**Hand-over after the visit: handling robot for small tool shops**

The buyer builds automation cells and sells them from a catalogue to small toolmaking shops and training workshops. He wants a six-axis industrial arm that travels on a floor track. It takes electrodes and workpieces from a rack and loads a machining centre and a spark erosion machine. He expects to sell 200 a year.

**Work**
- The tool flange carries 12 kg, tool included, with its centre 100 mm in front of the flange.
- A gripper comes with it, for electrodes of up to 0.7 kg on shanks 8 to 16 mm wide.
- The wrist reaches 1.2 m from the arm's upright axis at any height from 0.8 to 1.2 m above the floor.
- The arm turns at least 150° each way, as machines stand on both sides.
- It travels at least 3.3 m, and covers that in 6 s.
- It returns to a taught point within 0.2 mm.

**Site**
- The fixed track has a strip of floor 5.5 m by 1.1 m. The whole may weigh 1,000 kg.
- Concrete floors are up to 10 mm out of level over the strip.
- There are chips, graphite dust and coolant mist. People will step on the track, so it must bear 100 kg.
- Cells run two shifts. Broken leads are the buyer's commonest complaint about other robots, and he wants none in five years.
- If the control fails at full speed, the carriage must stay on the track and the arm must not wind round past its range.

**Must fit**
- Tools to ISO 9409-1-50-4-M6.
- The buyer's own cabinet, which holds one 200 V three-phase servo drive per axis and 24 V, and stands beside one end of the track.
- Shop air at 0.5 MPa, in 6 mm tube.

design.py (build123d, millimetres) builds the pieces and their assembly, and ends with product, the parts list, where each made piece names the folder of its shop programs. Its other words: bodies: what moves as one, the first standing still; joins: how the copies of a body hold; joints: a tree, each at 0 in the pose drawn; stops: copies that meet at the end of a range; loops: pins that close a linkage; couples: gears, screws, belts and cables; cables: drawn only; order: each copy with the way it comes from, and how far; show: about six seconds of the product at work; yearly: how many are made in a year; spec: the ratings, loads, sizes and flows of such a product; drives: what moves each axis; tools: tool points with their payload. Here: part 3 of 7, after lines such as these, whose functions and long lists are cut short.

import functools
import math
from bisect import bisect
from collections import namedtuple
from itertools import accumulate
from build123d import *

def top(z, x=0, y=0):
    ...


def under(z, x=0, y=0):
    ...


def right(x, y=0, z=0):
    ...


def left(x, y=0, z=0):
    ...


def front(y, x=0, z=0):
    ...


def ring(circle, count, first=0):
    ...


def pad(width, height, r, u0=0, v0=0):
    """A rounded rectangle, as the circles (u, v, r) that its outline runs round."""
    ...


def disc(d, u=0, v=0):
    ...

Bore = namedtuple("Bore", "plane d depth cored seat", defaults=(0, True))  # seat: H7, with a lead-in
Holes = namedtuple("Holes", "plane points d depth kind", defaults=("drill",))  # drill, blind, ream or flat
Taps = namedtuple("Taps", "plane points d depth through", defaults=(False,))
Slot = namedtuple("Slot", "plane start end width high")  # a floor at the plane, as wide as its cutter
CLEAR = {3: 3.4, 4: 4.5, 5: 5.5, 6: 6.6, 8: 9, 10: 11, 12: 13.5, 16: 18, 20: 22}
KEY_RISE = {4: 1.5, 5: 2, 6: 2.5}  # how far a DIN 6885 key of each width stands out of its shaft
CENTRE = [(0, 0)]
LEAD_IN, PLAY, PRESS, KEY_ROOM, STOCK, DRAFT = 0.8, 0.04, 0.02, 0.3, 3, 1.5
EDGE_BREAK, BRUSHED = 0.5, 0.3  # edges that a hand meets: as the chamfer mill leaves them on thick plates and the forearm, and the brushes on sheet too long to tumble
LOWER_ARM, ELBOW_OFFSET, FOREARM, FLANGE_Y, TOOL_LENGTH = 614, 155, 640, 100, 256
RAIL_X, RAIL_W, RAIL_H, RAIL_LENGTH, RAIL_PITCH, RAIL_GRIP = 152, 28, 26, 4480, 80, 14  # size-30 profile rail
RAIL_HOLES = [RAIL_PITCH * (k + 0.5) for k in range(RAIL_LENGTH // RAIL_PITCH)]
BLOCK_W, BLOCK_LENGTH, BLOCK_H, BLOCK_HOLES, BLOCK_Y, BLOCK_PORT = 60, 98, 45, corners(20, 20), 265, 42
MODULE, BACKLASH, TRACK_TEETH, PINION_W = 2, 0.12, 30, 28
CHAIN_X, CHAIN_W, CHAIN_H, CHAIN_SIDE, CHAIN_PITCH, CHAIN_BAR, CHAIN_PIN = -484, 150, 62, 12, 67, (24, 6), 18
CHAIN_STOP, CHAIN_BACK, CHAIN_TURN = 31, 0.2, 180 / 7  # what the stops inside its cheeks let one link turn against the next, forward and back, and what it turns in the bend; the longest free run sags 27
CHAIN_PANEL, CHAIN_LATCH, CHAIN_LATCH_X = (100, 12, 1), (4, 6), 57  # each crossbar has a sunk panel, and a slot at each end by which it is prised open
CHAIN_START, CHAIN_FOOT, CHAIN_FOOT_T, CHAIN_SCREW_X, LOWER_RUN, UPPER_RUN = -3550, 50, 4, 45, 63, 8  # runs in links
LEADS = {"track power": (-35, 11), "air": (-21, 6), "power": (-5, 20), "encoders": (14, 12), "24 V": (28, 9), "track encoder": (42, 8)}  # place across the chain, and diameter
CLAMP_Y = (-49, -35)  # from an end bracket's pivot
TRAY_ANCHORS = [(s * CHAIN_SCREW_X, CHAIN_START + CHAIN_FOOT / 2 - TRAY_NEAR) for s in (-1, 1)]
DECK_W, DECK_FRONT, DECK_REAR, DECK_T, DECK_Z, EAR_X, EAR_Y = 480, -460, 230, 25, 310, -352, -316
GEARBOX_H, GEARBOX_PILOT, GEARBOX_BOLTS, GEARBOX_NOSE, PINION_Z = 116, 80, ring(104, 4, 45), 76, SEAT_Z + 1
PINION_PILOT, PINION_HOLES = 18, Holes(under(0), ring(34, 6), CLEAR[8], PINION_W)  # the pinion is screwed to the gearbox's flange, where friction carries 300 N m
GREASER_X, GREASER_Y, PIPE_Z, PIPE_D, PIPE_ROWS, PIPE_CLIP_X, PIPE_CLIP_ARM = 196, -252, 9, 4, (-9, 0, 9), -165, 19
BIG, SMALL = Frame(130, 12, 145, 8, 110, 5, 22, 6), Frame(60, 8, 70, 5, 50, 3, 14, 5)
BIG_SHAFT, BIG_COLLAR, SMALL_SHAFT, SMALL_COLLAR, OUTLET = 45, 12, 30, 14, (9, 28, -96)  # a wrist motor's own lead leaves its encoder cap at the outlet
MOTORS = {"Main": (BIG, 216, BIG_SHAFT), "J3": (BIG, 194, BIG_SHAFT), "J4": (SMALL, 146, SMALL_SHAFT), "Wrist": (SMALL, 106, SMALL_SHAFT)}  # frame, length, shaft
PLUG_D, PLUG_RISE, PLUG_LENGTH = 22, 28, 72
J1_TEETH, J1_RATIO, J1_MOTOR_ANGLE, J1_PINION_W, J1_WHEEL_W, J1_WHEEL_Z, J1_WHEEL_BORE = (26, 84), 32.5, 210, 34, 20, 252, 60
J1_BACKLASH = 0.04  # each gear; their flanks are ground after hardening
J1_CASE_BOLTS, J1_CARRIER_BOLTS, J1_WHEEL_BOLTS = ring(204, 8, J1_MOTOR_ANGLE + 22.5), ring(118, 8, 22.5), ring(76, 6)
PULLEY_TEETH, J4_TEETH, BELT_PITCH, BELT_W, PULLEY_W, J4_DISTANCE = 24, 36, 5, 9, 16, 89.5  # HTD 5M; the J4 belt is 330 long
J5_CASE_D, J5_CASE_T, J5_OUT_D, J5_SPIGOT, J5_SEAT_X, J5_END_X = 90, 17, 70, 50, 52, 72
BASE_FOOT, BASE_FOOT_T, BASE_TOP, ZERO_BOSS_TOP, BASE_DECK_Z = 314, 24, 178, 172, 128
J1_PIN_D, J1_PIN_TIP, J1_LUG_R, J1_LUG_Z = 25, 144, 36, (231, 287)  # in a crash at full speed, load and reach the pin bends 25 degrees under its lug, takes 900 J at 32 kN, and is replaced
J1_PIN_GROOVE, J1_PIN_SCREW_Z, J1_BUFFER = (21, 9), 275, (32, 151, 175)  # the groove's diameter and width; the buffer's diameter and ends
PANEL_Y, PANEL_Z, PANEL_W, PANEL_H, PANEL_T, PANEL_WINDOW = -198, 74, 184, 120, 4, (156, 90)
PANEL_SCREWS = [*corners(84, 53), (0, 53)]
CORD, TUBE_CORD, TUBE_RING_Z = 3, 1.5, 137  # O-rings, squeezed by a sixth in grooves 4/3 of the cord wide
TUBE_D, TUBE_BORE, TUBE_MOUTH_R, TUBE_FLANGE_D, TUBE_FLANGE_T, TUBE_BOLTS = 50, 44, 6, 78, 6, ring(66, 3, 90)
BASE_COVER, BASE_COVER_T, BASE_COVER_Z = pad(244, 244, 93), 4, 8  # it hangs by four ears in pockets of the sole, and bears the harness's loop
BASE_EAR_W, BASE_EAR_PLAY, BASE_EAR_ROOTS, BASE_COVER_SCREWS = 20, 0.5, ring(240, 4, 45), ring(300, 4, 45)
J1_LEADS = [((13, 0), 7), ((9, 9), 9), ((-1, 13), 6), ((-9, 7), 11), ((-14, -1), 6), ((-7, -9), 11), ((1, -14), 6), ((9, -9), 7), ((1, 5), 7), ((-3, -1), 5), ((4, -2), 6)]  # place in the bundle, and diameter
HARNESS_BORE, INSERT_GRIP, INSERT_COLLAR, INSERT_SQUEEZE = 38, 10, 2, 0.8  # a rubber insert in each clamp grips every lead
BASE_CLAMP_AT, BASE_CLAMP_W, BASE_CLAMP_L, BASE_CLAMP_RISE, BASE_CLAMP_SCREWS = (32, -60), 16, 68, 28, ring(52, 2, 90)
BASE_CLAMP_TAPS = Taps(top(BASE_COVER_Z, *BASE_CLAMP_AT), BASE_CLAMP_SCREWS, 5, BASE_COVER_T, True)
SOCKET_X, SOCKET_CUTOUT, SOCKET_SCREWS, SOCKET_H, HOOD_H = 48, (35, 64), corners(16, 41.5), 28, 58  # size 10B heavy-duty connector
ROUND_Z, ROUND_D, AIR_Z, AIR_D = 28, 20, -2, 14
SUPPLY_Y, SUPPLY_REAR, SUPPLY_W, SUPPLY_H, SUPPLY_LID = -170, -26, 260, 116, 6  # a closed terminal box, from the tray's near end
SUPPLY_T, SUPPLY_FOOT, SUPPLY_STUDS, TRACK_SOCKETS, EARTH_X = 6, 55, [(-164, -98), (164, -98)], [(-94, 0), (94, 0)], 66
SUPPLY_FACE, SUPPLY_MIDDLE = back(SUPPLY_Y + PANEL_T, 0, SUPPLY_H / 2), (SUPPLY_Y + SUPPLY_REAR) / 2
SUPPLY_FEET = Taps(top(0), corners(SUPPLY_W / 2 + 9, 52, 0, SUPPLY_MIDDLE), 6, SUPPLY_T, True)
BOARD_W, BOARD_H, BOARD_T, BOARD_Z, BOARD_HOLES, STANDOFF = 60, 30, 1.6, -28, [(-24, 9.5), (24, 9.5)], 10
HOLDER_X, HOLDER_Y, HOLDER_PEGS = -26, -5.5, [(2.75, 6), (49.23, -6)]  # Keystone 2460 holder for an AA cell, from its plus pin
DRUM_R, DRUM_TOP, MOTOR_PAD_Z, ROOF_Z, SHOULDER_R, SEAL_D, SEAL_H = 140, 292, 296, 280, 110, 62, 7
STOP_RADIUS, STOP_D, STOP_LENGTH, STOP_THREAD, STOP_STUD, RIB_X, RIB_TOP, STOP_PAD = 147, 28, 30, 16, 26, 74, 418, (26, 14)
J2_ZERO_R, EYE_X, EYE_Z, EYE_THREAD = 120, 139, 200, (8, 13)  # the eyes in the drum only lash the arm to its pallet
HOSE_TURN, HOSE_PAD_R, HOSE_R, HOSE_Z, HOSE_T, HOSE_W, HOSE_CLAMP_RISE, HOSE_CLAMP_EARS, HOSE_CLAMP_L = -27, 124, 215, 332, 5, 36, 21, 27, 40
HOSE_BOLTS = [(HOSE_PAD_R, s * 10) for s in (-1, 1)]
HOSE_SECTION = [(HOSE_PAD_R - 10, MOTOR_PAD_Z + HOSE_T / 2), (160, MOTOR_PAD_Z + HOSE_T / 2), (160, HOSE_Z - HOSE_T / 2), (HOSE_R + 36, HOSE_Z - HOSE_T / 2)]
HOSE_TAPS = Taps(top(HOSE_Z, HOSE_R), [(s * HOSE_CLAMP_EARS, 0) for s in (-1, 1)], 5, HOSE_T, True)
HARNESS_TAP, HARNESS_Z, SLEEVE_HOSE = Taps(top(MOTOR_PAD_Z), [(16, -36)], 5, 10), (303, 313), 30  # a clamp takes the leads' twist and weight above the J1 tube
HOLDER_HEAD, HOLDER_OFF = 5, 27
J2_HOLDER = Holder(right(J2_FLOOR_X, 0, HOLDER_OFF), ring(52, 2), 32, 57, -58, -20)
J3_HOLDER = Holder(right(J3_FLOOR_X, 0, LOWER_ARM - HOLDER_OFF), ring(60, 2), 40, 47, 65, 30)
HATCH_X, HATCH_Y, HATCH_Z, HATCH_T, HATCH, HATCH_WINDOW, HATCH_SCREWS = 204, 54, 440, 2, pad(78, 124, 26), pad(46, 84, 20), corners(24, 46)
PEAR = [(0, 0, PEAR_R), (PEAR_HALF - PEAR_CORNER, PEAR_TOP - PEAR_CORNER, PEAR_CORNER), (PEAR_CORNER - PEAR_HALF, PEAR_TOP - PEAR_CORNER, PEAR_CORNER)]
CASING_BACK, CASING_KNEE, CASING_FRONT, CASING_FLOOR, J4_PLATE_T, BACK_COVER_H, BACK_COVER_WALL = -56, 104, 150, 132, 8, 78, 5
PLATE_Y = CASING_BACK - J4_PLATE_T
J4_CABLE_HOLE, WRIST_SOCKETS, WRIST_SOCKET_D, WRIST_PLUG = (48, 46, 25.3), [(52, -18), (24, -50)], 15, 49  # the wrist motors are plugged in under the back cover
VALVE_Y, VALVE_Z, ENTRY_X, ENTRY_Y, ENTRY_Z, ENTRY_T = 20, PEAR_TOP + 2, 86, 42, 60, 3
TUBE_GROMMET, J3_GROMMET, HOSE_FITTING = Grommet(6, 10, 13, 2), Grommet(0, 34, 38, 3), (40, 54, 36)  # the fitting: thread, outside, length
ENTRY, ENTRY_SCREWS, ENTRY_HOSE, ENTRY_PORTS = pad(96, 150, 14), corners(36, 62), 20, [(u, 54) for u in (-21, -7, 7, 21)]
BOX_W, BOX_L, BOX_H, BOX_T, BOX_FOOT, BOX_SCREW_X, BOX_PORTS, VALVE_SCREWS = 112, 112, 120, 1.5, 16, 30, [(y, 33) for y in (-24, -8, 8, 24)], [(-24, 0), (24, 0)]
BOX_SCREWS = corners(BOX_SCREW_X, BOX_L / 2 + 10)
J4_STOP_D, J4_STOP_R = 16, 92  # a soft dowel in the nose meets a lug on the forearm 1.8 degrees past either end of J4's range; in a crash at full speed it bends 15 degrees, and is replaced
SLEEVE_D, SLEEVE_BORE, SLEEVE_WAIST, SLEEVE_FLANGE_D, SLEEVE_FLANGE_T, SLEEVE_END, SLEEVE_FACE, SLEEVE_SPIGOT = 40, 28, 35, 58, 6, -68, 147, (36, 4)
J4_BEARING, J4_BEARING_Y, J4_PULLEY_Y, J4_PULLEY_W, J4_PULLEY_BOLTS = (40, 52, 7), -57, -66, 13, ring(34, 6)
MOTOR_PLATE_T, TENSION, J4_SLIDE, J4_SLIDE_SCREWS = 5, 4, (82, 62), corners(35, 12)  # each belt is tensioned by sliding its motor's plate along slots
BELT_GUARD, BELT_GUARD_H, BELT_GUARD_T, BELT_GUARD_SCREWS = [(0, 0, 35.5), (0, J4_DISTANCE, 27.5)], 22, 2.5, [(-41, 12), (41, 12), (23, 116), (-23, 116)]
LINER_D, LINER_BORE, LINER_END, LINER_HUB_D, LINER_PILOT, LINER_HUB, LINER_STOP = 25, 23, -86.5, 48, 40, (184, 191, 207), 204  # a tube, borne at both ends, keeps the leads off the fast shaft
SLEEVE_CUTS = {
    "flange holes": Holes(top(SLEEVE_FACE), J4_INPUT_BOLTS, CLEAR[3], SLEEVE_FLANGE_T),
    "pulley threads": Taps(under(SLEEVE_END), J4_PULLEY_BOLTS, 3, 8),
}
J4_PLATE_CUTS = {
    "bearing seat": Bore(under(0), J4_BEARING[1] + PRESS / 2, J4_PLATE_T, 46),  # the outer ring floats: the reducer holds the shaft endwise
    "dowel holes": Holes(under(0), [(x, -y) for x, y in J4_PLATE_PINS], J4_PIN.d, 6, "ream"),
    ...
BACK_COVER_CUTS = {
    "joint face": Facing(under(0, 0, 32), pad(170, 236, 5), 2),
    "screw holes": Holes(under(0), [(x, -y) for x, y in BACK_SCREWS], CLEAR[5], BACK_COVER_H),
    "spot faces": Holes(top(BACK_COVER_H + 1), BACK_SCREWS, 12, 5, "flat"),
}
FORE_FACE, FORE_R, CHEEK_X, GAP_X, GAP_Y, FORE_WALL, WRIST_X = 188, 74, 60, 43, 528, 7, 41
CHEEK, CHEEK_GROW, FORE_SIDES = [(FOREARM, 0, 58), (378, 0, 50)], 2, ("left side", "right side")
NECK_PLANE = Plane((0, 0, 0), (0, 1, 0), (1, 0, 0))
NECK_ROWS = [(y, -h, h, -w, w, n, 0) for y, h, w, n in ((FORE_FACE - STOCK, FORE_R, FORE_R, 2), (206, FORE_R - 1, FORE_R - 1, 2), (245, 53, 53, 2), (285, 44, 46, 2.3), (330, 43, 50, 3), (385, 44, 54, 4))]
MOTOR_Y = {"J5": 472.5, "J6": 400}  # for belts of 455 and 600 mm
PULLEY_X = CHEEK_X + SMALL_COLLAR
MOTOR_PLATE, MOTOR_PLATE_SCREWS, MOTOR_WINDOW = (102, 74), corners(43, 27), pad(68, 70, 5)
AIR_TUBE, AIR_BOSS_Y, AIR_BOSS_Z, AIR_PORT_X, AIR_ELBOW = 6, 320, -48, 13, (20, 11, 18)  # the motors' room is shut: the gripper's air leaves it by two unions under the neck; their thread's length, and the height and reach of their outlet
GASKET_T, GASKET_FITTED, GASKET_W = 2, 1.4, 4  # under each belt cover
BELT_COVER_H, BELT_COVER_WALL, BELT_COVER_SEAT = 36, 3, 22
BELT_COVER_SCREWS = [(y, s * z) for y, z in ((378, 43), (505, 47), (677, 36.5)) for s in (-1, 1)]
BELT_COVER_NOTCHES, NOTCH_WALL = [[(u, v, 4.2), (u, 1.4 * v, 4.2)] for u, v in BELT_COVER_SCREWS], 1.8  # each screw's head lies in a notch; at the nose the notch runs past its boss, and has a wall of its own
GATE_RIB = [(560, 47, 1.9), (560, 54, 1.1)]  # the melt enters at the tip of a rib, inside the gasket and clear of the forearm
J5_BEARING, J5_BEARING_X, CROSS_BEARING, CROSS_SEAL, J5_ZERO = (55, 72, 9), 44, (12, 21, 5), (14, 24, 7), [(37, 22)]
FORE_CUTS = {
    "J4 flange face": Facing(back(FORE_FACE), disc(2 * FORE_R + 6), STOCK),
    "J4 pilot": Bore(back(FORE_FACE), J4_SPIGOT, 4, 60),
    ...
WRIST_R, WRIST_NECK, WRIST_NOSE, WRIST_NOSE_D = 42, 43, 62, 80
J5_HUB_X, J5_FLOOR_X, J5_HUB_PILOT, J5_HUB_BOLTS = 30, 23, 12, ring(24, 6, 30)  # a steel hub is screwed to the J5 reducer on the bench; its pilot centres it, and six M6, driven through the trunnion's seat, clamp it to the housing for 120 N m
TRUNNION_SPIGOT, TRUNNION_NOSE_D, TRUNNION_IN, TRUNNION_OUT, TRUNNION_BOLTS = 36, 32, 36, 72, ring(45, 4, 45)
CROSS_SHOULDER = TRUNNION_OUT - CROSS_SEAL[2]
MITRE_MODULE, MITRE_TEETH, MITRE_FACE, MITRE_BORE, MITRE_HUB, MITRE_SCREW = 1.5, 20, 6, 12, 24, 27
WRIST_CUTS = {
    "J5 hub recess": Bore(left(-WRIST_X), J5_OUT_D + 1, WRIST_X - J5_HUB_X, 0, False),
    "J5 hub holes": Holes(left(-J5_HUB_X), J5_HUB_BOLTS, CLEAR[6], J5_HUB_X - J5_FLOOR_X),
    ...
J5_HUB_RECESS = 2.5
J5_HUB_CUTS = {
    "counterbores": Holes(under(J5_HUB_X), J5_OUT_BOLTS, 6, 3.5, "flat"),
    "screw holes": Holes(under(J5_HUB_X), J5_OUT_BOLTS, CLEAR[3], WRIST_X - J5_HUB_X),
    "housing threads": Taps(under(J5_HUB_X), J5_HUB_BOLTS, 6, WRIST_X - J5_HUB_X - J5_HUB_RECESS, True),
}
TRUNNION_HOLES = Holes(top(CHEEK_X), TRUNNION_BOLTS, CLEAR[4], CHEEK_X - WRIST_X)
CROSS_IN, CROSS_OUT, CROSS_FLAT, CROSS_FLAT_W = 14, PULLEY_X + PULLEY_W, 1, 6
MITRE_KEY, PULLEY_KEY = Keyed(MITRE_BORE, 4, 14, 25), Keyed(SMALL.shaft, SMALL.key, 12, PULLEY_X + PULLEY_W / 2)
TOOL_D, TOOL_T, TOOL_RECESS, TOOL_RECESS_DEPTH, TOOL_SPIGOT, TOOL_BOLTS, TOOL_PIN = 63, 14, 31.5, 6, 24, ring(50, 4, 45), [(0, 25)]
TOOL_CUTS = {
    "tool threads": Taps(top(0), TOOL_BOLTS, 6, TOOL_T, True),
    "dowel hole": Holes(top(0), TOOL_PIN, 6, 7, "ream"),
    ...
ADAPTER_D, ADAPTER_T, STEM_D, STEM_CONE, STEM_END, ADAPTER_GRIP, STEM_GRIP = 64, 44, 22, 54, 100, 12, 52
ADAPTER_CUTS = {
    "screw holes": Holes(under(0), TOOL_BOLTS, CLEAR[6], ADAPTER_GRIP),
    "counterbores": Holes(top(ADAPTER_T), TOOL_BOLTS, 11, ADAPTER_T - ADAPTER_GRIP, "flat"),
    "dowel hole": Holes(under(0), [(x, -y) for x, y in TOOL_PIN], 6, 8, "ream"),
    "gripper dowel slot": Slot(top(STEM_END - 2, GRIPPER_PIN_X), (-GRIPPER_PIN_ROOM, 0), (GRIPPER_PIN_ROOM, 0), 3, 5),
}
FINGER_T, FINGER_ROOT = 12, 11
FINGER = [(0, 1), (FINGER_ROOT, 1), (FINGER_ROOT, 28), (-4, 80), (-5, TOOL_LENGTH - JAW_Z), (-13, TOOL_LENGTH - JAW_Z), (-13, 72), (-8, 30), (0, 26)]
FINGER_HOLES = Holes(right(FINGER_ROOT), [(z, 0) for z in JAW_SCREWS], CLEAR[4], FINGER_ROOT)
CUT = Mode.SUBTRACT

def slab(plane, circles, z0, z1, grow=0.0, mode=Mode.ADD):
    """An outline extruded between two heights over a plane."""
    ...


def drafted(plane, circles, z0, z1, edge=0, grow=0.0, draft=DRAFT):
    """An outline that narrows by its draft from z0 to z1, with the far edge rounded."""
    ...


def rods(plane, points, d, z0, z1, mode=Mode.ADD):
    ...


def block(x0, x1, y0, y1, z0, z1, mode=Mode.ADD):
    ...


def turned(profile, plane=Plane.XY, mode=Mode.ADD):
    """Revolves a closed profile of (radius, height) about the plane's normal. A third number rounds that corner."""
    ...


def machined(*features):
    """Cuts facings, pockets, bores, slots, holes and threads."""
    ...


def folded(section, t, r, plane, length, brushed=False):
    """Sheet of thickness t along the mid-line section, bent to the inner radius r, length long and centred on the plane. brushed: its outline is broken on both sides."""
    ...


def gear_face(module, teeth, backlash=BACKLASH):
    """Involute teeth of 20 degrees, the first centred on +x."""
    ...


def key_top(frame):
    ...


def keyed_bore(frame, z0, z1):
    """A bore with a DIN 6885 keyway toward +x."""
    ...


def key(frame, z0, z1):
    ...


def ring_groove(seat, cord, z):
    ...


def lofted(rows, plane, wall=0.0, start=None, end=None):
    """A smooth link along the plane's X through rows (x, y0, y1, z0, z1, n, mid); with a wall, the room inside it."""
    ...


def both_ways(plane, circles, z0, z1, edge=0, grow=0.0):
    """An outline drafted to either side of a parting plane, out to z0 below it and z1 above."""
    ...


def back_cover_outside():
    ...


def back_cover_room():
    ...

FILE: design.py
def make_back_cover():
    with BuildPart() as p:
        add(back_cover_outside())
        add(back_cover_room(), mode=CUT)
        machined(*BACK_COVER_CUTS.values())
    return p.part


@functools.cache
def forearm_outside():
    with BuildPart() as p:
        add(both_ways(right(0), CHEEK, -CHEEK_X - STOCK, CHEEK_X + STOCK, grow=CHEEK_GROW))
        add(lofted(NECK_ROWS, NECK_PLANE))
        fillet(p.edges(Select.NEW), 8)
        add(both_ways(right(0, AIR_BOSS_Y, AIR_BOSS_Z - STOCK + 10), pad(28, 20, 3), -2 * AIR_PORT_X - 2, 2 * AIR_PORT_X + 2, 2))  # boss for the air unions
        add(both_ways(right(0), pad(16, 38, 4, FORE_FACE + 11, 13 - J4_STOP_R), -13, 13, 2))  # lug that meets the J4 stop pin
    return p.part

@functools.cache
def forearm_room():
    side = CHEEK_X - 9
    with BuildPart() as p:
        slab(right(0), [(GAP_Y - FORE_WALL - 12, -34, 12), (GAP_Y - FORE_WALL - 12, 34, 12), (378, 0, 44)], -side, side)
        fillet(p.edges().filter_by(Plane.YZ), 4)
        for s in (-1, 1):
            rods(right(0), BELT_COVER_SCREWS[:4], 14, *sorted((s * 42, s * side)), CUT)
        turned([(0, FORE_FACE - STOCK), (30, FORE_FACE - STOCK), (30, 201), (63, 205, 6), (43, 250, 30), (36, 290, 30), (35, 360), (0, 360)], front(0))
        slab(left(0, MOTOR_Y["J5"]), MOTOR_WINDOW, 0, CHEEK_X + STOCK)
        slab(right(0, MOTOR_Y["J6"]), MOTOR_WINDOW, 0, CHEEK_X + STOCK)
    return p.part


@functools.cache
def fork_room():
    with BuildPart() as p:
        slab(top(0), pad(2 * GAP_X, 200, 12, 0, GAP_Y + 100), -70, 70)
        rods(right(0, FOREARM), CENTRE, 60, -CHEEK_X - STOCK, CHEEK_X + STOCK)
    return p.part


def make_forearm():
    with BuildPart() as p:
        add(forearm_outside())
        add([forearm_room(), fork_room()], mode=CUT)
        machined(*(FORE_CUTS[name] for name in FORE_SIDES))
        chamfer([edge for k in (0, -1) for edge in p.faces().filter_by(Plane.YZ).sort_by(Axis.X)[k].outer_wire().edges()], EDGE_BREAK)
        machined(*(cut for name, cut in FORE_CUTS.items() if name not in FORE_SIDES))
    return p.part


# ================================================================ the arm's turned, milled, folded and moulded pieces

TUBE_Z, TUBE_END = BASE_DECK_Z - TUBE_FLANGE_T, MOTOR_PAD_Z + 4
TUBE_HOLES = Holes(under(TUBE_Z), TUBE_BOLTS, CLEAR[5], TUBE_FLANGE_T)
J1_WHEEL_HOLES = Holes(top(J1_WHEEL_W), J1_WHEEL_BOLTS, CLEAR[6], J1_WHEEL_W)
J4_PULLEY_HOLES = Holes(top(J4_PULLEY_W), J4_PULLEY_BOLTS, CLEAR[3], J4_PULLEY_W)


def make_cable_tube():
    r, bore, end = (TUBE_D - PLAY) / 2, TUBE_BORE / 2, TUBE_END
    with BuildPart() as p:
        turned([(bore, TUBE_Z, TUBE_MOUTH_R), (TUBE_FLANGE_D / 2, TUBE_Z), (TUBE_FLANGE_D / 2, BASE_DECK_Z), (r, BASE_DECK_Z), (r, end - 3), (r - 1, end), (bore + 1, end), (bore, end - 1)])
        ring_groove(TUBE_D, TUBE_CORD, TUBE_RING_Z)
        machined(TUBE_HOLES)
    return p.part


def make_base_cover():
    face, ear = top(BASE_COVER_Z), (BASE_EAR_W - BASE_EAR_PLAY) / 2
    with BuildPart() as p:
        slab(face, BASE_COVER, -BASE_COVER_T, 0)
        for root, end in zip(BASE_EAR_ROOTS, BASE_COVER_SCREWS):
            slab(face, [(*root, ear), (*end, ear)], -BASE_COVER_T, 0)
        rods(face, BASE_COVER_SCREWS, CLEAR[5], -BASE_COVER_T, 0, CUT)
        machined(BASE_CLAMP_TAPS)
    return p.part


def make_j1_wheel():
    with BuildPart() as p:
        extrude(gear_face(MODULE, J1_TEETH[1], J1_BACKLASH), J1_WHEEL_W, dir=(0, 0, 1))
        machined(Bore(under(0), J1_WHEEL_BORE, J1_WHEEL_W), J1_WHEEL_HOLES)
    return p.part


def make_j1_pinion():
    with BuildPart() as p:
        extrude(gear_face(MODULE, J1_TEETH[0], J1_BACKLASH), J1_PINION_W, dir=(0, 0, 1))
        keyed_bore(BIG, 0, J1_PINION_W)
    return p.part


STOP_RELIEF, STOP_FLATS, STOP_FLATS_H = (13, 4), 24, 7
STOP_TIP = [(STOP_THREAD / 2 - 1.4, -STOP_STUD), (STOP_THREAD / 2, 1.4 - STOP_STUD)]


def make_stop_pin():
    r, neck, relief = STOP_D / 2, STOP_RELIEF[0] / 2, STOP_RELIEF[1]
    with BuildPart() as p:
        turned([(0, -STOP_STUD), *STOP_TIP, (STOP_THREAD / 2, -relief), (neck, -relief), (neck, 0), (r, 0), (r, STOP_LENGTH - 1), (r - 1, STOP_LENGTH), (0, STOP_LENGTH)])
        for s in (-1, 1):
            block(-r, r, *sorted((s * STOP_FLATS / 2, s * r)), STOP_LENGTH - STOP_FLATS_H, STOP_LENGTH, CUT)
    return p.part


J1_PIN_R, J1_GROOVE_Z = (J1_PIN_D - PLAY) / 2, [J1_PIN_SCREW_Z + s * J1_PIN_GROOVE[1] / 2 for s in (-1, 1)]


def make_j1_stop_pin():
    """A plain bar wherever it bends; a set screw in the groove at its top keeps it in the lug."""
    r, root, end = J1_PIN_R, J1_PIN_GROOVE[0] / 2, J1_LUG_Z[1]
    with BuildPart() as p:
        turned([(0, J1_PIN_TIP), (r - 1, J1_PIN_TIP), (r, J1_PIN_TIP + 1), (r, J1_GROOVE_Z[0]), (root, J1_GROOVE_Z[0]), (root, J1_GROOVE_Z[1]), (r, J1_GROOVE_Z[1]), (r, end - 1), (r - 1, end), (0, end)])
    return p.part


def socket_taps(inside):
    return Taps(inside.offset(PANEL_T), [(s * SOCKET_X + u, v) for s in (-1, 1) for u, v in SOCKET_SCREWS], 4, PANEL_T, True)


def connector_cutouts(inside):
    for s in (-1, 1):
        slab(inside, pad(*SOCKET_CUTOUT, 3, s * SOCKET_X), 0, PANEL_T, mode=CUT)
    rods(inside, [(0, ROUND_Z)], ROUND_D + 0.4, 0, PANEL_T, CUT)
    rods(inside, [(0, AIR_Z)], AIR_D + 0.4, 0, PANEL_T, CUT)


PANEL_TAPS = [socket_taps(Plane.XY), Taps(top(PANEL_T, 0, BOARD_Z), BOARD_HOLES, 3, PANEL_T, True)]
SUPPLY_TAPS = socket_taps(SUPPLY_FACE)


def make_connector_panel():
    with BuildPart() as p:
        slab(Plane.XY, pad(PANEL_W, PANEL_H, 4), 0, PANEL_T)
        rods(Plane.XY, PANEL_SCREWS, CLEAR[5], 0, PANEL_T, CUT)
        connector_cutouts(Plane.XY)
        machined(*PANEL_TAPS)
    return p.part


def make_supply_bracket():
    """A shelf under the terminal box: screwed under the tray's end, and standing on two studs."""
    wide, narrow = SUPPLY_STUDS[1][0] + 6, CHAIN_SCREW_X + 20
    with BuildPart() as p:
        slab(Plane.XY, [(u, v, 10) for u, v in ((wide, SUPPLY_Y + 10), (wide, SUPPLY_REAR - 10), (narrow, SUPPLY_FOOT - 10), (-narrow, SUPPLY_FOOT - 10), (-wide, SUPPLY_REAR - 10), (-wide, SUPPLY_Y + 10))], -SUPPLY_T, 0)
        chamfer(p.edges().filter_by(Plane.XY), BRUSHED)
        rods(Plane.XY, TRAY_ANCHORS, CLEAR[6], -SUPPLY_T, 0, CUT)
        rods(Plane.XY, SUPPLY_STUDS, CLEAR[12], -SUPPLY_T, 0, CUT)
        machined(SUPPLY_FEET)
    return p.part


def make_battery_board():
    with BuildPart() as p:
        block(-BOARD_W / 2, BOARD_W / 2, -BOARD_H / 2, BOARD_H / 2, 0, BOARD_T)
        rods(Plane.XY, [(-u, v) for u, v in BOARD_HOLES], 3.2, 0, BOARD_T, CUT)
        rods(top(0, HOLDER_X, HOLDER_Y), HOLDER_PEGS, 2.64, 0, BOARD_T, CUT)
    return p.part


def make_hose_bracket():
    with BuildPart() as p:
        folded(HOSE_SECTION, HOSE_T, HOSE_T, Plane.XZ, HOSE_W)
        rods(top(MOTOR_PAD_Z), HOSE_BOLTS, CLEAR[6], 0, HOSE_T, CUT)
        machined(HOSE_TAPS)
    return p.part


def make_arm_hatch():
    with BuildPart() as p:
        slab(Plane.XY, HATCH, 0, HATCH_T)
        rods(Plane.XY, HATCH_SCREWS, CLEAR[5], 0, HATCH_T, CUT)
    return p.part


def make_cable_entry_plate():
    with BuildPart() as p:
        slab(Plane.XY, ENTRY, 0, ENTRY_T)
        rods(Plane.XY, ENTRY_SCREWS, CLEAR[4], 0, ENTRY_T, CUT)
        rods(Plane.XY, [(0, ENTRY_HOSE)], HOSE_FITTING[0] + 0.5, 0, ENTRY_T, CUT)
        rods(Plane.XY, ENTRY_PORTS, TUBE_GROMMET.hole, 0, ENTRY_T, CUT)
    return p.part


def tension_slots(plane, points, width, t, turn=0):
    with BuildSketch(plane) as s:
        with Locations(*points):
            SlotCenterToCenter(TENSION, width, rotation=turn)
    extrude(s.sketch, t, mode=CUT)


def make_j4_plate():
    with BuildPart() as p:
        slab(Plane.XY, PEAR, 0, J4_PLATE_T)
        rods(Plane.XY, [J4_CABLE_HOLE[:2]], J4_CABLE_HOLE[2], 0, J4_PLATE_T, CUT)
        rods(Plane.XY, WRIST_SOCKETS, WRIST_SOCKET_D + 0.4, 0, J4_PLATE_T, CUT)
        tension_slots(top(0, 0, J4_DISTANCE), CENTRE, SMALL.shaft + 10, J4_PLATE_T, 90)
        machined(*J4_PLATE_CUTS.values())
    return p.part


def make_belt_guard():
    """It walls the J4 belt off from the leads. Its collar bears the liner's end, and gives the leads a rounded mouth."""
    seat, mouth, end = LINER_D / 2 + 0.2, LINER_BORE / 2, PLATE_Y - LINER_END + 0.5
    with BuildPart() as p:
        slab(Plane.XY, BELT_GUARD, 0, BELT_GUARD_H)
        fillet(p.edges().group_by(Axis.Z)[-1], 3)
        for u, v in BELT_GUARD_SCREWS:
            slab(Plane.XY, [(u, v, 5.5), (0, min(v, J4_DISTANCE), 5.5)], 0, BELT_GUARD_T)
        slab(Plane.XY, BELT_GUARD, 0, BELT_GUARD_H - BELT_GUARD_T, -BELT_GUARD_T, CUT)
        rods(Plane.XY, CENTRE, 2 * seat, 0, BELT_GUARD_H, CUT)
        turned([(seat, BELT_GUARD_H), (seat + 5, BELT_GUARD_H), (seat + 4, end + 2, 1.5), (mouth, end + 2, 1.9), (mouth, end), (seat, end)])
        rods(Plane.XY, BELT_GUARD_SCREWS, CLEAR[4], 0, BELT_GUARD_T, CUT)
    return p.part


SLEEVE_R, TRUNNION_R, CROSS_SHAFT_R = (SLEEVE_D + PRESS / 2) / 2, (J5_BEARING[0] + PRESS / 2) / 2, (MITRE_BORE + PRESS / 4) / 2  # k5 journals
SPIGOT_R = (SLEEVE_SPIGOT[0] - PRESS / 2) / 2  # h5 in the wave generator
SLEEVE_PROFILE = [(SLEEVE_R - 0.8, SLEEVE_END), (SLEEVE_R, SLEEVE_END + 0.8), (SLEEVE_R, J4_BEARING_Y), (21.5, J4_BEARING_Y), (21.5, J4_BEARING_Y + 6),
                  (SLEEVE_WAIST / 2, J4_BEARING_Y + 26), (SLEEVE_WAIST / 2, SLEEVE_FACE - SLEEVE_FLANGE_T), (SLEEVE_FLANGE_D / 2, SLEEVE_FACE - SLEEVE_FLANGE_T), (SLEEVE_FLANGE_D / 2, SLEEVE_FACE)]
SLEEVE_TIP = SLEEVE_FACE + SLEEVE_SPIGOT[1]
SPIGOT_PROFILE = [(SPIGOT_R, SLEEVE_FACE), (SPIGOT_R, SLEEVE_TIP - 0.8), (SPIGOT_R - 0.8, SLEEVE_TIP)]


def make_j4_shaft():
    with BuildPart() as p:
        turned([(SLEEVE_BORE / 2, SLEEVE_END), *SLEEVE_PROFILE, *SPIGOT_PROFILE, (SLEEVE_BORE / 2, SLEEVE_TIP)])
        machined(*SLEEVE_CUTS.values())
    return p.part


def liner(length):
    with BuildPart() as p:
        turned([(LINER_BORE / 2, 0), (LINER_D / 2, 0), (LINER_D / 2, length), (LINER_BORE / 2, length)])
    return p.part


LINER_LENGTH, BUSH_LENGTH = LINER_STOP - LINER_END, 2 * J4_PLATE_T
HUB_BORE = LINER_D + 0.1
HUB_PROFILE = [((LINER_PILOT - PLAY) / 2 - 0.5, LINER_HUB[0]), ((LINER_PILOT - PLAY) / 2, LINER_HUB[0] + 0.5), ((LINER_PILOT - PLAY) / 2, LINER_HUB[1]), (LINER_HUB_D / 2, LINER_HUB[1]), (LINER_HUB_D / 2, LINER_HUB[2])]


def make_j4_liner():
    return liner(LINER_LENGTH)


def make_cable_bush():
    return liner(BUSH_LENGTH)


def make_liner_hub():
    with BuildPart() as p:
        turned([(HUB_BORE / 2, LINER_HUB[0] + LEAD_IN), (HUB_BORE / 2 + LEAD_IN, LINER_HUB[0]), *HUB_PROFILE, (LINER_BORE / 2, LINER_HUB[2]), (LINER_BORE / 2, LINER_STOP), (HUB_BORE / 2, LINER_STOP)])
    return p.part


BOX_X, BOX_Y = (BOX_W - BOX_T) / 2, (BOX_L - BOX_T) / 2
HOOD_SECTION = [(-BOX_Y - BOX_FOOT, BOX_T / 2), (-BOX_Y, BOX_T / 2), (-BOX_Y, BOX_H), (BOX_Y, BOX_H), (BOX_Y, BOX_T / 2), (BOX_Y + BOX_FOOT, BOX_T / 2)]
PAN_SECTION = [(-BOX_X, BOX_H - 3), (-BOX_X, BOX_T / 2), (BOX_X, BOX_T / 2), (BOX_X, BOX_H - 3)]


def make_valve_hood():
    with BuildPart() as p:
        folded(HOOD_SECTION, BOX_T, BOX_T, Plane.YZ, BOX_W)
        rods(Plane.XY, BOX_SCREWS, CLEAR[4], 0, BOX_T, CUT)
    return p.part


def make_valve_pan():
    with BuildPart() as p:
        folded(PAN_SECTION, BOX_T, BOX_T, Plane.XZ, BOX_L - 2 * BOX_T - 1)
        rods(Plane.XY, VALVE_SCREWS, CLEAR[4], 0, BOX_T, CUT)
        rods(right(BOX_X, 0, BOX_T), BOX_PORTS, TUBE_GROMMET.hole, -BOX_T, BOX_T, CUT)
    return p.part


MOTOR_PLATE_TAPS = Taps(top(MOTOR_PLATE_T), ring(SMALL.circle, 4, 45), 5, MOTOR_PLATE_T, True)
J4_SLIDE_TAPS = Taps(top(MOTOR_PLATE_T), J4_SLIDE_SCREWS, 5, MOTOR_PLATE_T, True)


def motor_plate(size, r):
    slab(Plane.XY, pad(*size, r), 0, MOTOR_PLATE_T)
    rods(Plane.XY, CENTRE, SMALL.pilot + 0.3, 0, MOTOR_PLATE_T, CUT)
    machined(MOTOR_PLATE_TAPS)


def make_motor_plate():
    with BuildPart() as p:
        motor_plate(MOTOR_PLATE, 8)
        tension_slots(Plane.XY, MOTOR_PLATE_SCREWS, CLEAR[4], MOTOR_PLATE_T)
    return p.part


def make_j4_motor_plate():
    with BuildPart() as p:
        motor_plate(J4_SLIDE, 8)
        machined(J4_SLIDE_TAPS)
    return p.part


def belt_cover_room():
    with BuildPart() as p:
        add(drafted(Plane.XY, CHEEK, 0, BELT_COVER_H - BELT_COVER_WALL, 6, -BELT_COVER_WALL, 4))
        add([drafted(top(0, u, v), disc(12.4), BELT_COVER_H, -1) for u, v in BELT_COVER_SCREWS], mode=CUT)
        add([drafted(Plane.XY, shape, BELT_COVER_H, BELT_COVER_SEAT - BELT_COVER_WALL + 1, grow=NOTCH_WALL) for shape in BELT_COVER_NOTCHES[4:]], mode=CUT)
        add(drafted(Plane.XY, GATE_RIB, BELT_COVER_H, -1, draft=0.6), mode=CUT)
        add([drafted(top(0, u, v), disc(7), 0, BELT_COVER_SEAT - BELT_COVER_WALL) for u, v in BELT_COVER_SCREWS])  # cored bosses
    return p.part


def make_belt_cover():
    with BuildPart() as p:
        add(drafted(Plane.XY, CHEEK, 0, BELT_COVER_H, 9, draft=4))
        add(belt_cover_room(), mode=CUT)
        add([drafted(Plane.XY, shape, BELT_COVER_H + 1, BELT_COVER_SEAT) for shape in BELT_COVER_NOTCHES], mode=CUT)
        rods(Plane.XY, BELT_COVER_SCREWS, CLEAR[4], 0, BELT_COVER_SEAT, CUT)
    return p.part


def make_belt_gasket():
    with BuildPart() as p:
        slab(Plane.XY, CHEEK, 0, GASKET_T)
        slab(Plane.XY, CHEEK, 0, GASKET_T, -GASKET_W, CUT)
        rods(Plane.XY, BELT_COVER_SCREWS, 11, 0, GASKET_T)
        rods(Plane.XY, BELT_COVER_SCREWS, CLEAR[4], 0, GASKET_T, CUT)
    return p.part


def wrist_side():
    """The wrist housing seen along J5."""
    with BuildSketch() as s:
        Circle(WRIST_R)
        Rectangle(WRIST_NECK, 2 * WRIST_R, align=(Align.MIN, Align.CENTER))
    return s.face()


def make_wrist_housing():
    with BuildPart() as p:
        extrude(right(0) * wrist_side(), WRIST_X, both=True)
        rods(front(0), CENTRE, WRIST_NOSE_D, WRIST_NECK, WRIST_NOSE)
        machined(*WRIST_CUTS.values())
    return p.part


COLLAR_R, COLLAR_X = 29, J5_BEARING_X + J5_BEARING[2]  # the J5 bearing's inner ring is pressed up to the collar
TRUNNION_PROFILE = [((TRUNNION_SPIGOT - PLAY) / 2 - 0.5, TRUNNION_IN), ((TRUNNION_SPIGOT - PLAY) / 2, TRUNNION_IN + 0.5), ((TRUNNION_SPIGOT - PLAY) / 2, WRIST_X), (TRUNNION_R - 0.8, WRIST_X),
                    (TRUNNION_R, WRIST_X + 0.8), (TRUNNION_R, COLLAR_X), (COLLAR_R, COLLAR_X), (COLLAR_R, CHEEK_X)]
TRUNNION_NOSE = [(TRUNNION_NOSE_D / 2, CHEEK_X), (TRUNNION_NOSE_D / 2, TRUNNION_OUT)]
TRUNNION_BORE = 18


def make_j5_trunnion():
    with BuildPart() as p:
        turned([(TRUNNION_BORE / 2, TRUNNION_IN), *TRUNNION_PROFILE, *TRUNNION_NOSE, (TRUNNION_BORE / 2, TRUNNION_OUT)])
        machined(Bore(top(TRUNNION_OUT), *CROSS_SEAL[1:]), *(Bore(end, CROSS_BEARING[1] - PRESS / 2, CROSS_BEARING[2]) for end in (top(CROSS_SHOULDER), under(TRUNNION_IN))), TRUNNION_HOLES)
    return p.part


CROSS_FLATS = [(MITRE_BORE, MITRE_SCREW), (SMALL.shaft, PULLEY_X + PULLEY_W / 2)]  # diameter and place of each set screw's flat


CROSS_END_R = (SMALL.shaft - PRESS / 2) / 2  # h6 under the pulley and the seal, whose land is hardened and plunge-ground


def keyseat(k):
    run = (k.length - k.key) / 2
    return Slot(right(key_top(k) - k.key, 0, k.z), (0, -run), (0, run), k.key, k.key - KEY_RISE[k.key])


def make_cross_shaft():
    r, end = CROSS_SHAFT_R, CROSS_END_R
    with BuildPart() as p:
        turned([(0, CROSS_IN), (r - 0.5, CROSS_IN), (r, CROSS_IN + 0.5), (r, CROSS_SHOULDER), (end, CROSS_SHOULDER), (end, CROSS_OUT - 0.5), (end - 0.5, CROSS_OUT), (0, CROSS_OUT)])
        for d, z in CROSS_FLATS:
            block(-d, CROSS_FLAT - d / 2, -d, d, z - CROSS_FLAT_W / 2, z + CROSS_FLAT_W / 2, CUT)
        machined(keyseat(MITRE_KEY), keyseat(PULLEY_KEY))
    return p.part


def pilot_profile(d, z0, z1):
    """The profile of a pilot that slides into a seat of diameter d, from its chamfered tip at z0 to its shoulder at z1."""
    r = (d - PLAY) / 2
    return [(r - 0.5, z0), (r, z0 + 0.5), (r, z1)]


J5_HUB_PROFILE = pilot_profile(J5_HUB_PILOT, J5_FLOOR_X + 1, J5_HUB_X)


def make_j5_hub():
    """It lies along z as along the forearm's -x."""
    with BuildPart() as p:
        turned([(0, J5_HUB_PROFILE[0][1]), *J5_HUB_PROFILE, (J5_OUT_D / 2, J5_HUB_X), (J5_OUT_D / 2, WRIST_X), (0, WRIST_X)])
        machined(Bore(top(WRIST_X), J5_SPIGOT, J5_HUB_RECESS), *J5_HUB_CUTS.values())
    return p.part


TOOL_PROFILE = [*pilot_profile(TOOL_SPIGOT, -TOOL_T - 3, -TOOL_T), (TOOL_D / 2, -TOOL_T), (TOOL_D / 2, -LEAD_IN), (TOOL_D / 2 - LEAD_IN, 0)]


def make_tool_flange():
    with BuildPart() as p:
        turned([(0, TOOL_PROFILE[0][1]), *TOOL_PROFILE, (0, 0)])
        machined(Bore(top(0), TOOL_RECESS, TOOL_RECESS_DEPTH), *TOOL_CUTS.values())
    return p.part


STEM_R, STEM_BORE = (STEM_D - PLAY) / 2, 14
ADAPTER_PROFILE = [*pilot_profile(TOOL_RECESS, -5, 0), (ADAPTER_D / 2, 0), (ADAPTER_D / 2, ADAPTER_T), (18, ADAPTER_T), (STEM_R, STEM_CONE), (STEM_R, STEM_END + 2.5), (STEM_R - 0.5, STEM_END + 3)]


def make_gripper_adapter():
    start, end = ADAPTER_PROFILE[0][1], ADAPTER_PROFILE[-1][1]
    with BuildPart() as p:
        turned([(STEM_BORE / 2, start), *ADAPTER_PROFILE, (CLEAR[8] / 2, end), (CLEAR[8] / 2, STEM_GRIP), (STEM_BORE / 2, STEM_GRIP)])
        machined(*ADAPTER_CUTS.values())
    return p.part


def make_finger():
    with BuildPart() as p:
        with BuildSketch(top(FINGER_T / 2)) as s:
            Polygon(*FINGER, align=None)
            fillet(s.vertices(), 0.8)
        extrude(amount=FINGER_T, dir=(0, 0, -1))
        machined(FINGER_HOLES)
    return p.part


# ================================================================ bought parts and units, modelled to their catalogue sizes

HEADS = {"ISO4762": {3: (5.5, 2.5), 4: (7, 3), 5: (8.5, 4), 6: (10, 5), 8: (13, 6), 10: (16, 8), 12: (18, 10), 16: (24, 14)}, "ISO7380": {4: (7.6, 2.5), 5: (9.5, 3), 6: (10.5, 4)}}
NUTS = {"ISO7040 M6": (10, 7), "ISO4035 M12": (18, 6), "ISO4032 M12": (18, 10.8), "ISO4032 M16": (24, 14.8), "ISO4035 M20": (30, 10), "ISO4032 M20": (30, 18)}
WASHERS = {8: (8.4, 16, 1.6), 10: (10.5, 20, 2), 16: (17, 30, 3)}  # hardened, 300 HV


def socket_key(z, flats, depth):
    with BuildSketch(top(z)) as s:
        RegularPolygon(flats / 2, 6, major_radius=False)
    extrude(s.sketch, -depth, mode=CUT)

@functools.cache
def make_standard(name):
    """Screws, nuts, washers, studs, dowels and O-rings by their standard's name."""
    standard, size = name.split()
    d, length = ([float(v) for v in size.lstrip("M").split("x")] + [0])[:2]
    lead = min(0.12 * d, 0.6)
    shank = [(0, -length), (d / 2 - lead, -length), (d / 2, lead - length), (d / 2, 0)]
    with BuildPart() as p:
        if standard == "ISO4762":
            r, flats = HEADS[standard][d][0] / 2, HEADS[standard][d][1]
            turned([*shank, (r, 0), (r, 0.9 * d), (r - 0.09 * d, d), (0, d)])
            socket_key(d, flats, 0.55 * d)
        elif standard == "ISO7380":
            r, flats = HEADS[standard][d][0] / 2, HEADS[standard][d][1]
            turned([*shank, (r, 0), (r, 0.08 * d), (0.9 * r, 0.22 * d), (0.68 * r, 0.42 * d), (0.45 * r, 0.55 * d), (0, 0.55 * d)])
            socket_key(0.55 * d, flats * 0.9, 0.33 * d)
        elif standard in ("ISO4026", "ROD"):
            turned([*shank, (0, 0)])
            if standard == "ISO4026":
                socket_key(0, d / 2, 0.39 * min(d, length))
        elif standard == "ISO2338":
            turned([(0, 0), (0.4 * d, 0), (d / 2, 0.1 * d), (d / 2, length - 0.1 * d), (0.4 * d, length), (0, length)])
        elif standard == "ORING":
            Torus((d + length) / 2, length / 2)
        elif standard == "ISO7089":
            bore, outside, t = WASHERS[d]
            turned([(bore / 2, 0), (outside / 2, 0), (outside / 2, t), (bore / 2, t)])
        else:
            flats, height = NUTS[name]
            with BuildSketch():
                RegularPolygon(flats / 2, 6, major_radius=False)
                Circle(d / 2, mode=CUT)
            extrude(amount=height)
    return p.part


def make_diamond_pin(pin):
    """Its round shank is pressed in until the collar lies in its seat, where the mating piece shuts it in. Its head bears on two lands, toward +y and -y; x points along the line to the round dowel."""
    r, head, floor, neck = (pin.d + PRESS / 2) / 2, (pin.d - PLAY) / 2, pin.sunk - pin.seat_depth, pin.sunk - 0.1
    with BuildPart() as p:
        turned([(0, 0), (r - pin.lead_in, 0), (r, pin.lead_in), (r, floor), (pin.collar / 2, floor), (pin.collar / 2, neck), (head, neck),
                (head, pin.length - pin.d / 4), (head - pin.lead_in, pin.length), (0, pin.length)])
        with BuildSketch(top(neck)) as relief:
            Circle(pin.d)
            Polygon((pin.waist / 2, 0), (pin.land / 2, r), (-pin.land / 2, r), (-pin.waist / 2, 0), (-pin.land / 2, -r), (pin.land / 2, -r), align=None, mode=CUT)
        extrude(relief.sketch, pin.length - neck, mode=CUT)
    return p.part


def make_bearing_ring(size, outer):
    bore, outside, width = size
    split = bore / 2 + 0.16 * (outside - bore)
    r0, r1 = (split + 0.2, outside / 2) if outer else (bore / 2, split)
    with BuildPart() as p:
        turned([(r0, 0), (r1, 0), (r1, width), (r0, width)])
    return p.part


def make_rail():
    w, waist = RAIL_W / 2, RAIL_W / 2 - 4
    side = [(w, 0), (w, 7), (waist, 11), (waist, 15), (w, 19), (w, RAIL_H - 3), (w - 3, RAIL_H)]
    with BuildPart() as p:
        with BuildSketch(Plane.XZ):
            Polygon(*side, *[(-x, z) for x, z in side[::-1]], align=None)
        extrude(amount=-RAIL_LENGTH)
        rods(Plane.XY, [(0, y) for y in RAIL_HOLES], CLEAR[8], 0, RAIL_H, CUT)
        rods(Plane.XY, [(0, y) for y in RAIL_HOLES], 14, RAIL_GRIP, RAIL_H, CUT)
    return p.part


BLOCK_TAPS = Taps(top(BLOCK_H), BLOCK_HOLES, 8, 12)


def make_guide_block():
    w, waist, gap = RAIL_W / 2 + 0.05, RAIL_W / 2 - 3.95, 0.05
    side = [(w, 0), (w, 7 + gap), (waist, 11 + gap), (waist, 15 - gap), (w, 19 - gap), (w, RAIL_H - 3 + gap), (w - 3, RAIL_H + gap)]
    with BuildPart() as p:
        block(-BLOCK_W / 2, BLOCK_W / 2, -35, 35, 6, BLOCK_H)
        block(1 - BLOCK_W / 2, BLOCK_W / 2 - 1, -BLOCK_LENGTH / 2, BLOCK_LENGTH / 2, 6, BLOCK_H - 2)  # end caps and wipers
        rods(Plane.XY, [(0, BLOCK_PORT)], 9, BLOCK_H - 2, BLOCK_H)
        with BuildSketch(Plane.XZ):
            Polygon(*side, *[(-x, z) for x, z in side[::-1]], align=None)
        extrude(amount=BLOCK_LENGTH, both=True, mode=CUT)
        machined(BLOCK_TAPS, Holes(top(BLOCK_H), [(0, BLOCK_PORT)], 3, 8))
    return p.part


def make_buffer(d, length, stud, stud_length):
    with BuildPart() as p:
        turned([(0, -stud_length), (stud / 2, -stud_length), (stud / 2, 0), (d / 2, 0), (d / 2, length, 4), (0, length)])
    return p.part


def make_j1_buffer():
    d, low, high = J1_BUFFER
    with BuildPart() as p:
        turned([(J1_PIN_D / 2, low), (d / 2, low), (d / 2, high), (J1_PIN_D / 2, high)])
    return p.part


def chain_cheeks(layer, start, end, round_at, hollow_at):
    """One layer of both side plates, 0 the inner and 1 the outer: round about one pivot, hollow about the other."""
    r, t = CHAIN_H / 2, CHAIN_SIDE / 2
    with BuildSketch(Plane.YZ) as cheek:
        with Locations(((start + end) / 2, 0)):
            Rectangle(end - start, CHAIN_H)
        for y in round_at:
            with Locations((y, 0)):
                Circle(r)
                if layer:
                    Circle(CHAIN_PIN / 2 + 0.1, mode=CUT)
        for y in hollow_at:
            with Locations((y, 0)):
                Circle(r + 0.3, mode=CUT)
    x = CHAIN_W / 2 - CHAIN_SIDE + layer * t
    for side in (-1, 1):
        extrude(cheek.sketch.moved(Pos(side * (x + 0.1 * layer), 0, 0)), t - 0.1, dir=(side, 0, 0))
        if not layer:
            rods(right(0), [(y, 0) for y in round_at], CHAIN_PIN, *sorted((side * x, side * CHAIN_W / 2)))


def make_chain_link():
    """From its pins at y = 0 to its eyes one pitch on."""
    half, gap, middle, bar = CHAIN_W / 2, CHAIN_H / 2 * math.tan(math.radians(CHAIN_STOP)), CHAIN_PITCH / 2, CHAIN_H / 2 - 1
    with BuildPart() as p:
        chain_cheeks(0, 0, CHAIN_PITCH - gap, [0], [CHAIN_PITCH])
        chain_cheeks(1, gap, CHAIN_PITCH, [CHAIN_PITCH], [0])
        for side in (-1, 1):
            block(*sorted((side * (half - CHAIN_SIDE), side * half)), middle - 2, middle + 2, -CHAIN_H / 2, CHAIN_H / 2)
            block(CHAIN_SIDE - half, half - CHAIN_SIDE, middle - CHAIN_BAR[0] / 2, middle + CHAIN_BAR[0] / 2, *sorted((side * bar, side * (bar - CHAIN_BAR[1]))))
        with Locations((0, middle, bar), (0, middle, -bar)):
            Box(*CHAIN_PANEL[:2], 2 * CHAIN_PANEL[2], mode=CUT)
        with Locations((-CHAIN_LATCH_X, middle), (CHAIN_LATCH_X, middle)):
            Box(*CHAIN_LATCH, CHAIN_H, mode=CUT)
    return p.part


def make_chain_end(layer):
    """An end bracket: its pivot is the origin, its foot lies toward -y."""
    far, half = -CHAIN_FOOT - CHAIN_H / 2, CHAIN_W / 2 - CHAIN_SIDE / 2 * (1 - layer) - 0.1
    with BuildPart() as p:
        chain_cheeks(layer, far, 0, [0], [])
        block(-half, half, far, far + CHAIN_FOOT - 4, -CHAIN_H / 2, CHAIN_FOOT_T - CHAIN_H / 2)
        rods(top(-CHAIN_H / 2, 0, far + CHAIN_FOOT / 2), [(-CHAIN_SCREW_X, 0), (CHAIN_SCREW_X, 0)], CLEAR[6], 0, CHAIN_FOOT_T, CUT)
    return p.part


def make_cable_clamp():
    with BuildPart() as p:
        block(-60, 60, *CLAMP_Y, CHAIN_FOOT_T - CHAIN_H / 2, 16)
        for x, d in LEADS.values():
            rods(front(0, x), CENTRE, d + 0.4, *CLAMP_Y, CUT)
    return p.part


def make_hose_clamp():
    """A split block round a hose along y, with its feet on z = 0. Its ribs lock in the hose's corrugations."""
    half, side = HOSE_CLAMP_L / 2, HOSE_CLAMP_RISE
    with BuildPart() as p:
        block(-HOSE_CLAMP_EARS - 7, HOSE_CLAMP_EARS + 7, -HOSE_W / 2, HOSE_W / 2, 0, 4)
        slab(front(0, 0, side), pad(2 * side, 2 * side, 4), -half, half)
        rods(front(0, 0, side), CENTRE, J2_HOLDER.hose, -half, half, CUT)
        rods(Plane.XY, HOSE_TAPS.points, CLEAR[5], 0, 4, CUT)
    return p.part


def holder_ring(holder):
    return Pos(0, 0, holder.rise) * Rot(0, 0, holder.turn) * Rot(holder.tilt - 90, 0, 0)


def make_hose_holder(holder):
    ring_plane, reach = Plane(holder_ring(holder)), holder.posts[0][0]
    with BuildPart() as p:
        rods(Plane.XY, holder.posts, 10, 0, holder.rise + HOLDER_HEAD)
        rods(right(0, 0, holder.rise), CENTRE, 8, -reach, reach)
        rods(ring_plane, CENTRE, holder.hose + 7, -7, 7)
        rods(ring_plane, CENTRE, holder.hose, -12, 12, CUT)
        rods(Plane.XY, holder.posts, CLEAR[5], 0, holder.rise + HOLDER_HEAD, CUT)
    return p.part


def make_hose_fitting():
    """Its thread passes a wall under z = 0; the hose latches in its socket."""
    (thread, outside, length), hose = HOSE_FITTING, J3_HOLDER.hose / 2
    with BuildPart() as p:
        turned([(17, -12), (thread / 2, -12), (thread / 2, 0), (outside / 2, 0), (outside / 2, 8), (outside / 2 - 2, 8), (outside / 2 - 2, 14), (outside / 2, 14), (outside / 2, length, 3), (hose, length), (hose, 6), (17, 6)])
    return p.part


TIE_W = 4.8


def make_cable_tie(hose):
    """Pulled tight, it sinks into the hose."""
    r, half = hose / 2 - 0.8, TIE_W / 2
    with BuildPart() as p:
        turned([(r, -half), (r + 1.8, -half), (r + 1.8, half), (r, half)])
        block(r + 0.5, r + 6.5, -4, 4, -4, 4)
    return p.part


def make_eyebolt():
    """DIN 580, M8."""
    d, length = EYE_THREAD
    with BuildPart() as p:
        turned([(0, -length), (d / 2, -length), (d / 2, 0), (10, 0), (10, 3), (6, 7), (0, 7)])
        with Locations(right(0, 0, 19)):
            Torus(14, 4)
    return p.part


def make_harness_clamp():
    post = HARNESS_TAP.points[0]
    with BuildPart() as p:
        slab(Plane.XY, [(0, 0, HARNESS_BORE / 2 + 4), (*post, 7)], *HARNESS_Z)
        rods(Plane.XY, [post], 12, MOTOR_PAD_Z, HARNESS_Z[0])
        rods(Plane.XY, CENTRE, HARNESS_BORE, *HARNESS_Z, CUT)
        rods(Plane.XY, [post], CLEAR[5], MOTOR_PAD_Z, HARNESS_Z[1], CUT)
    return p.part


def make_base_clamp_half():
    """It lies under the bundle, which runs along x through the origin. The halves squeeze the insert until they meet."""
    half = BASE_CLAMP_W / 2
    with BuildPart() as p:
        slab(Plane.XY, pad(BASE_CLAMP_W, BASE_CLAMP_L, 3), -BASE_CLAMP_RISE, 0)
        rods(right(0), CENTRE, HARNESS_BORE, -half, half, CUT)
        rods(Plane.XY, BASE_CLAMP_SCREWS, CLEAR[5], -BASE_CLAMP_RISE, 0, CUT)
    return p.part


def make_harness_insert():
    """It grips under z = 0; its collar lies on the clamp's face."""
    r = (HARNESS_BORE + INSERT_SQUEEZE) / 2
    with BuildPart() as p:
        turned([(0, -INSERT_GRIP), (r - LEAD_IN, -INSERT_GRIP), (r, LEAD_IN - INSERT_GRIP), (r, 0), (r + INSERT_COLLAR, 0), (r + INSERT_COLLAR, INSERT_COLLAR), (0, INSERT_COLLAR)])
        for place, d in J1_LEADS:
            rods(Plane.XY, [place], d, -INSERT_GRIP, INSERT_COLLAR, CUT)
    return p.part


def make_pipe_clip():
    """Round three pipes along x, with its screw on the origin."""
    with BuildPart() as p:
        block(-6, 6, -6, PIPE_CLIP_ARM + 15, 0, 16)
        rods(right(0, PIPE_CLIP_ARM), [(y, PIPE_Z) for y in PIPE_ROWS], PIPE_D + 0.4, -6, 6, CUT)
        rods(Plane.XY, CENTRE, CLEAR[5], 0, 16, CUT)
    return p.part


def make_grease_elbow():
    """Screwed into z = 0; its pipe comes from +x."""
    with BuildPart() as p:
        turned([(0, -8), (5, -8), (5, 0), (7, 0), (7, 12), (0, 12)])
        rods(right(0, 0, 7), CENTRE, 8, 0, 14)
    return p.part


def octagon(plane, width, corner, z0, z1):
    with BuildSketch(plane.offset(z0)) as s:
        Rectangle(width, width)
        chamfer(s.vertices(), corner)
    extrude(s.sketch, z1 - z0)


def plug_seats(kind):
    """Where the power and the encoder plug stand on a large motor's +x side."""
    length = MOTORS[kind][1]
    return [right(BIG.square / 2 - 2, -18, 66 - length), right(BIG.square / 2 - 14, 18, 20 - length)]


def make_motor(kind):
    """A servo motor's housing with stator, brake and encoder. Its face is z = 0, its shaft points to +z."""
    frame, length, _ = MOTORS[kind]
    w, cap = frame.square, 0.32 * frame.square
    with BuildPart() as p:
        octagon(Plane.XY, w, 0.06 * w, -frame.flange, 0)
        octagon(Plane.XY, w - 4, 0.26 * w, cap - length, -frame.flange)
        octagon(Plane.XY, w - 1, 0.283 * w, 2 * cap - length, 2.25 * cap - length)  # brake end shield
        octagon(Plane.XY, w - 28 * w / BIG.square, 0.16 * w, -length, cap - length)  # encoder cap
        rods(Plane.XY, CENTRE, frame.pilot - PLAY, 0, frame.boss)
        rods(Plane.XY, ring(frame.circle, 4, 45), CLEAR[frame.bolt], -frame.flange, 0, CUT)
        turned(rotor_profile(kind, 0.05, 0.6) + [(frame.shaft / 2 + 3.05, frame.boss), (0, frame.boss)], mode=CUT)
        if frame is BIG:
            for seat in plug_seats(kind):
                rods(seat, CENTRE, 20, -8, 0, CUT)
        elif kind == "Wrist":
            block(-OUTLET[0], OUTLET[0], w / 3, OUTLET[1] + 4.5, OUTLET[2] - 6, OUTLET[2] + 6)
        else:
            block(-9, 9, w / 2 - 3, w / 2 + 4, cap - length, cap + 20 - length)  # socket
    return p.part


def rotor_profile(kind, play=0.0, air=0.0):
    frame, length, _ = MOTORS[kind]
    journal, core, tail = frame.shaft / 2 + 3 + play, 0.27 * frame.square + air, 0.32 * frame.square - length
    return [(0, tail - air), (journal, tail - air), (journal, 0.42 * tail - 0.3 * length - play), (core, 0.42 * tail - 0.3 * length - play), (core, play - 2 * frame.flange), (journal, play - 2 * frame.flange)]


def make_rotor(kind):
    frame, _, shaft = MOTORS[kind]
    r, collar = (frame.shaft - PLAY) / 2, BIG_COLLAR if frame is BIG else SMALL_COLLAR
    with BuildPart() as p:
        turned([*rotor_profile(kind), (frame.shaft / 2 + 3, collar), (r, collar), (r, shaft - 0.5), (r - 0.5, shaft), (0, shaft)])
        key(frame, collar + 2, shaft - 3)
        if frame is BIG:
            machined(Taps(top(shaft), CENTRE, 6, 18))
        else:
            block(-r, CROSS_FLAT - frame.shaft / 2, -r, r, collar + 3, shaft, CUT)
    return p.part


def make_motor_plug():
    """An angled M23 connector: its foot is screwed into z = 0, its cable leaves toward +y."""
    r = PLUG_D / 2
    with BuildPart() as p:
        turned([(0, -7), (10, -7), (10, 0), (r + 2, 0), (r + 2, 6), (r - 1, 6), (r - 1, PLUG_RISE), (0, PLUG_RISE)])
        turned([(0, -13), (r, -13, 5), (r, 18), (r + 2, 18), (r + 2, 34), (r, 34), (r, PLUG_LENGTH - 24), (r - 3, PLUG_LENGTH - 13), (0, PLUG_LENGTH - 13)], front(0, 0, PLUG_RISE))
    return p.part


GEARBOX_TAPS = [Taps(under(0), GEARBOX_BOLTS, 8, 16), Taps(top(GEARBOX_H), ring(BIG.circle, 4, 45), 8, 16)]
PINION_TOP = PINION_Z + PINION_W - DECK_Z
OUTPUT_TAPS = Taps(under(PINION_TOP), PINION_HOLES.points, 8, 14)


def make_gearbox():
    with BuildPart() as p:
        octagon(Plane.XY, 100, 12, 0, 48)
        octagon(Plane.XY, BIG.square - 6, 6, 48, GEARBOX_H)
        rods(Plane.XY, CENTRE, GEARBOX_PILOT - PLAY, -GEARBOX_NOSE, 0)
        turned([(0, -GEARBOX_NOSE), (17.55, -GEARBOX_NOSE), (17.55, 4), (34, 4), (34, 40.05), (20.05, 40.05), (20.05, GEARBOX_H - 6), (BIG.pilot / 2, GEARBOX_H - 6), (BIG.pilot / 2, GEARBOX_H), (0, GEARBOX_H)], mode=CUT)
        machined(*GEARBOX_TAPS)
    return p.part


def make_gearbox_output():
    pilot = pilot_profile(PINION_PILOT, PINION_TOP - 10, PINION_TOP)
    with BuildPart() as p:
        turned([(0, pilot[0][1]), *pilot, (25, PINION_TOP), (25, -GEARBOX_NOSE - 2), (17.5, -GEARBOX_NOSE - 2), (17.5, 4.05), (33.5, 4.05), (33.5, 40), (0, 40)])
        machined(OUTPUT_TAPS)
    return p.part
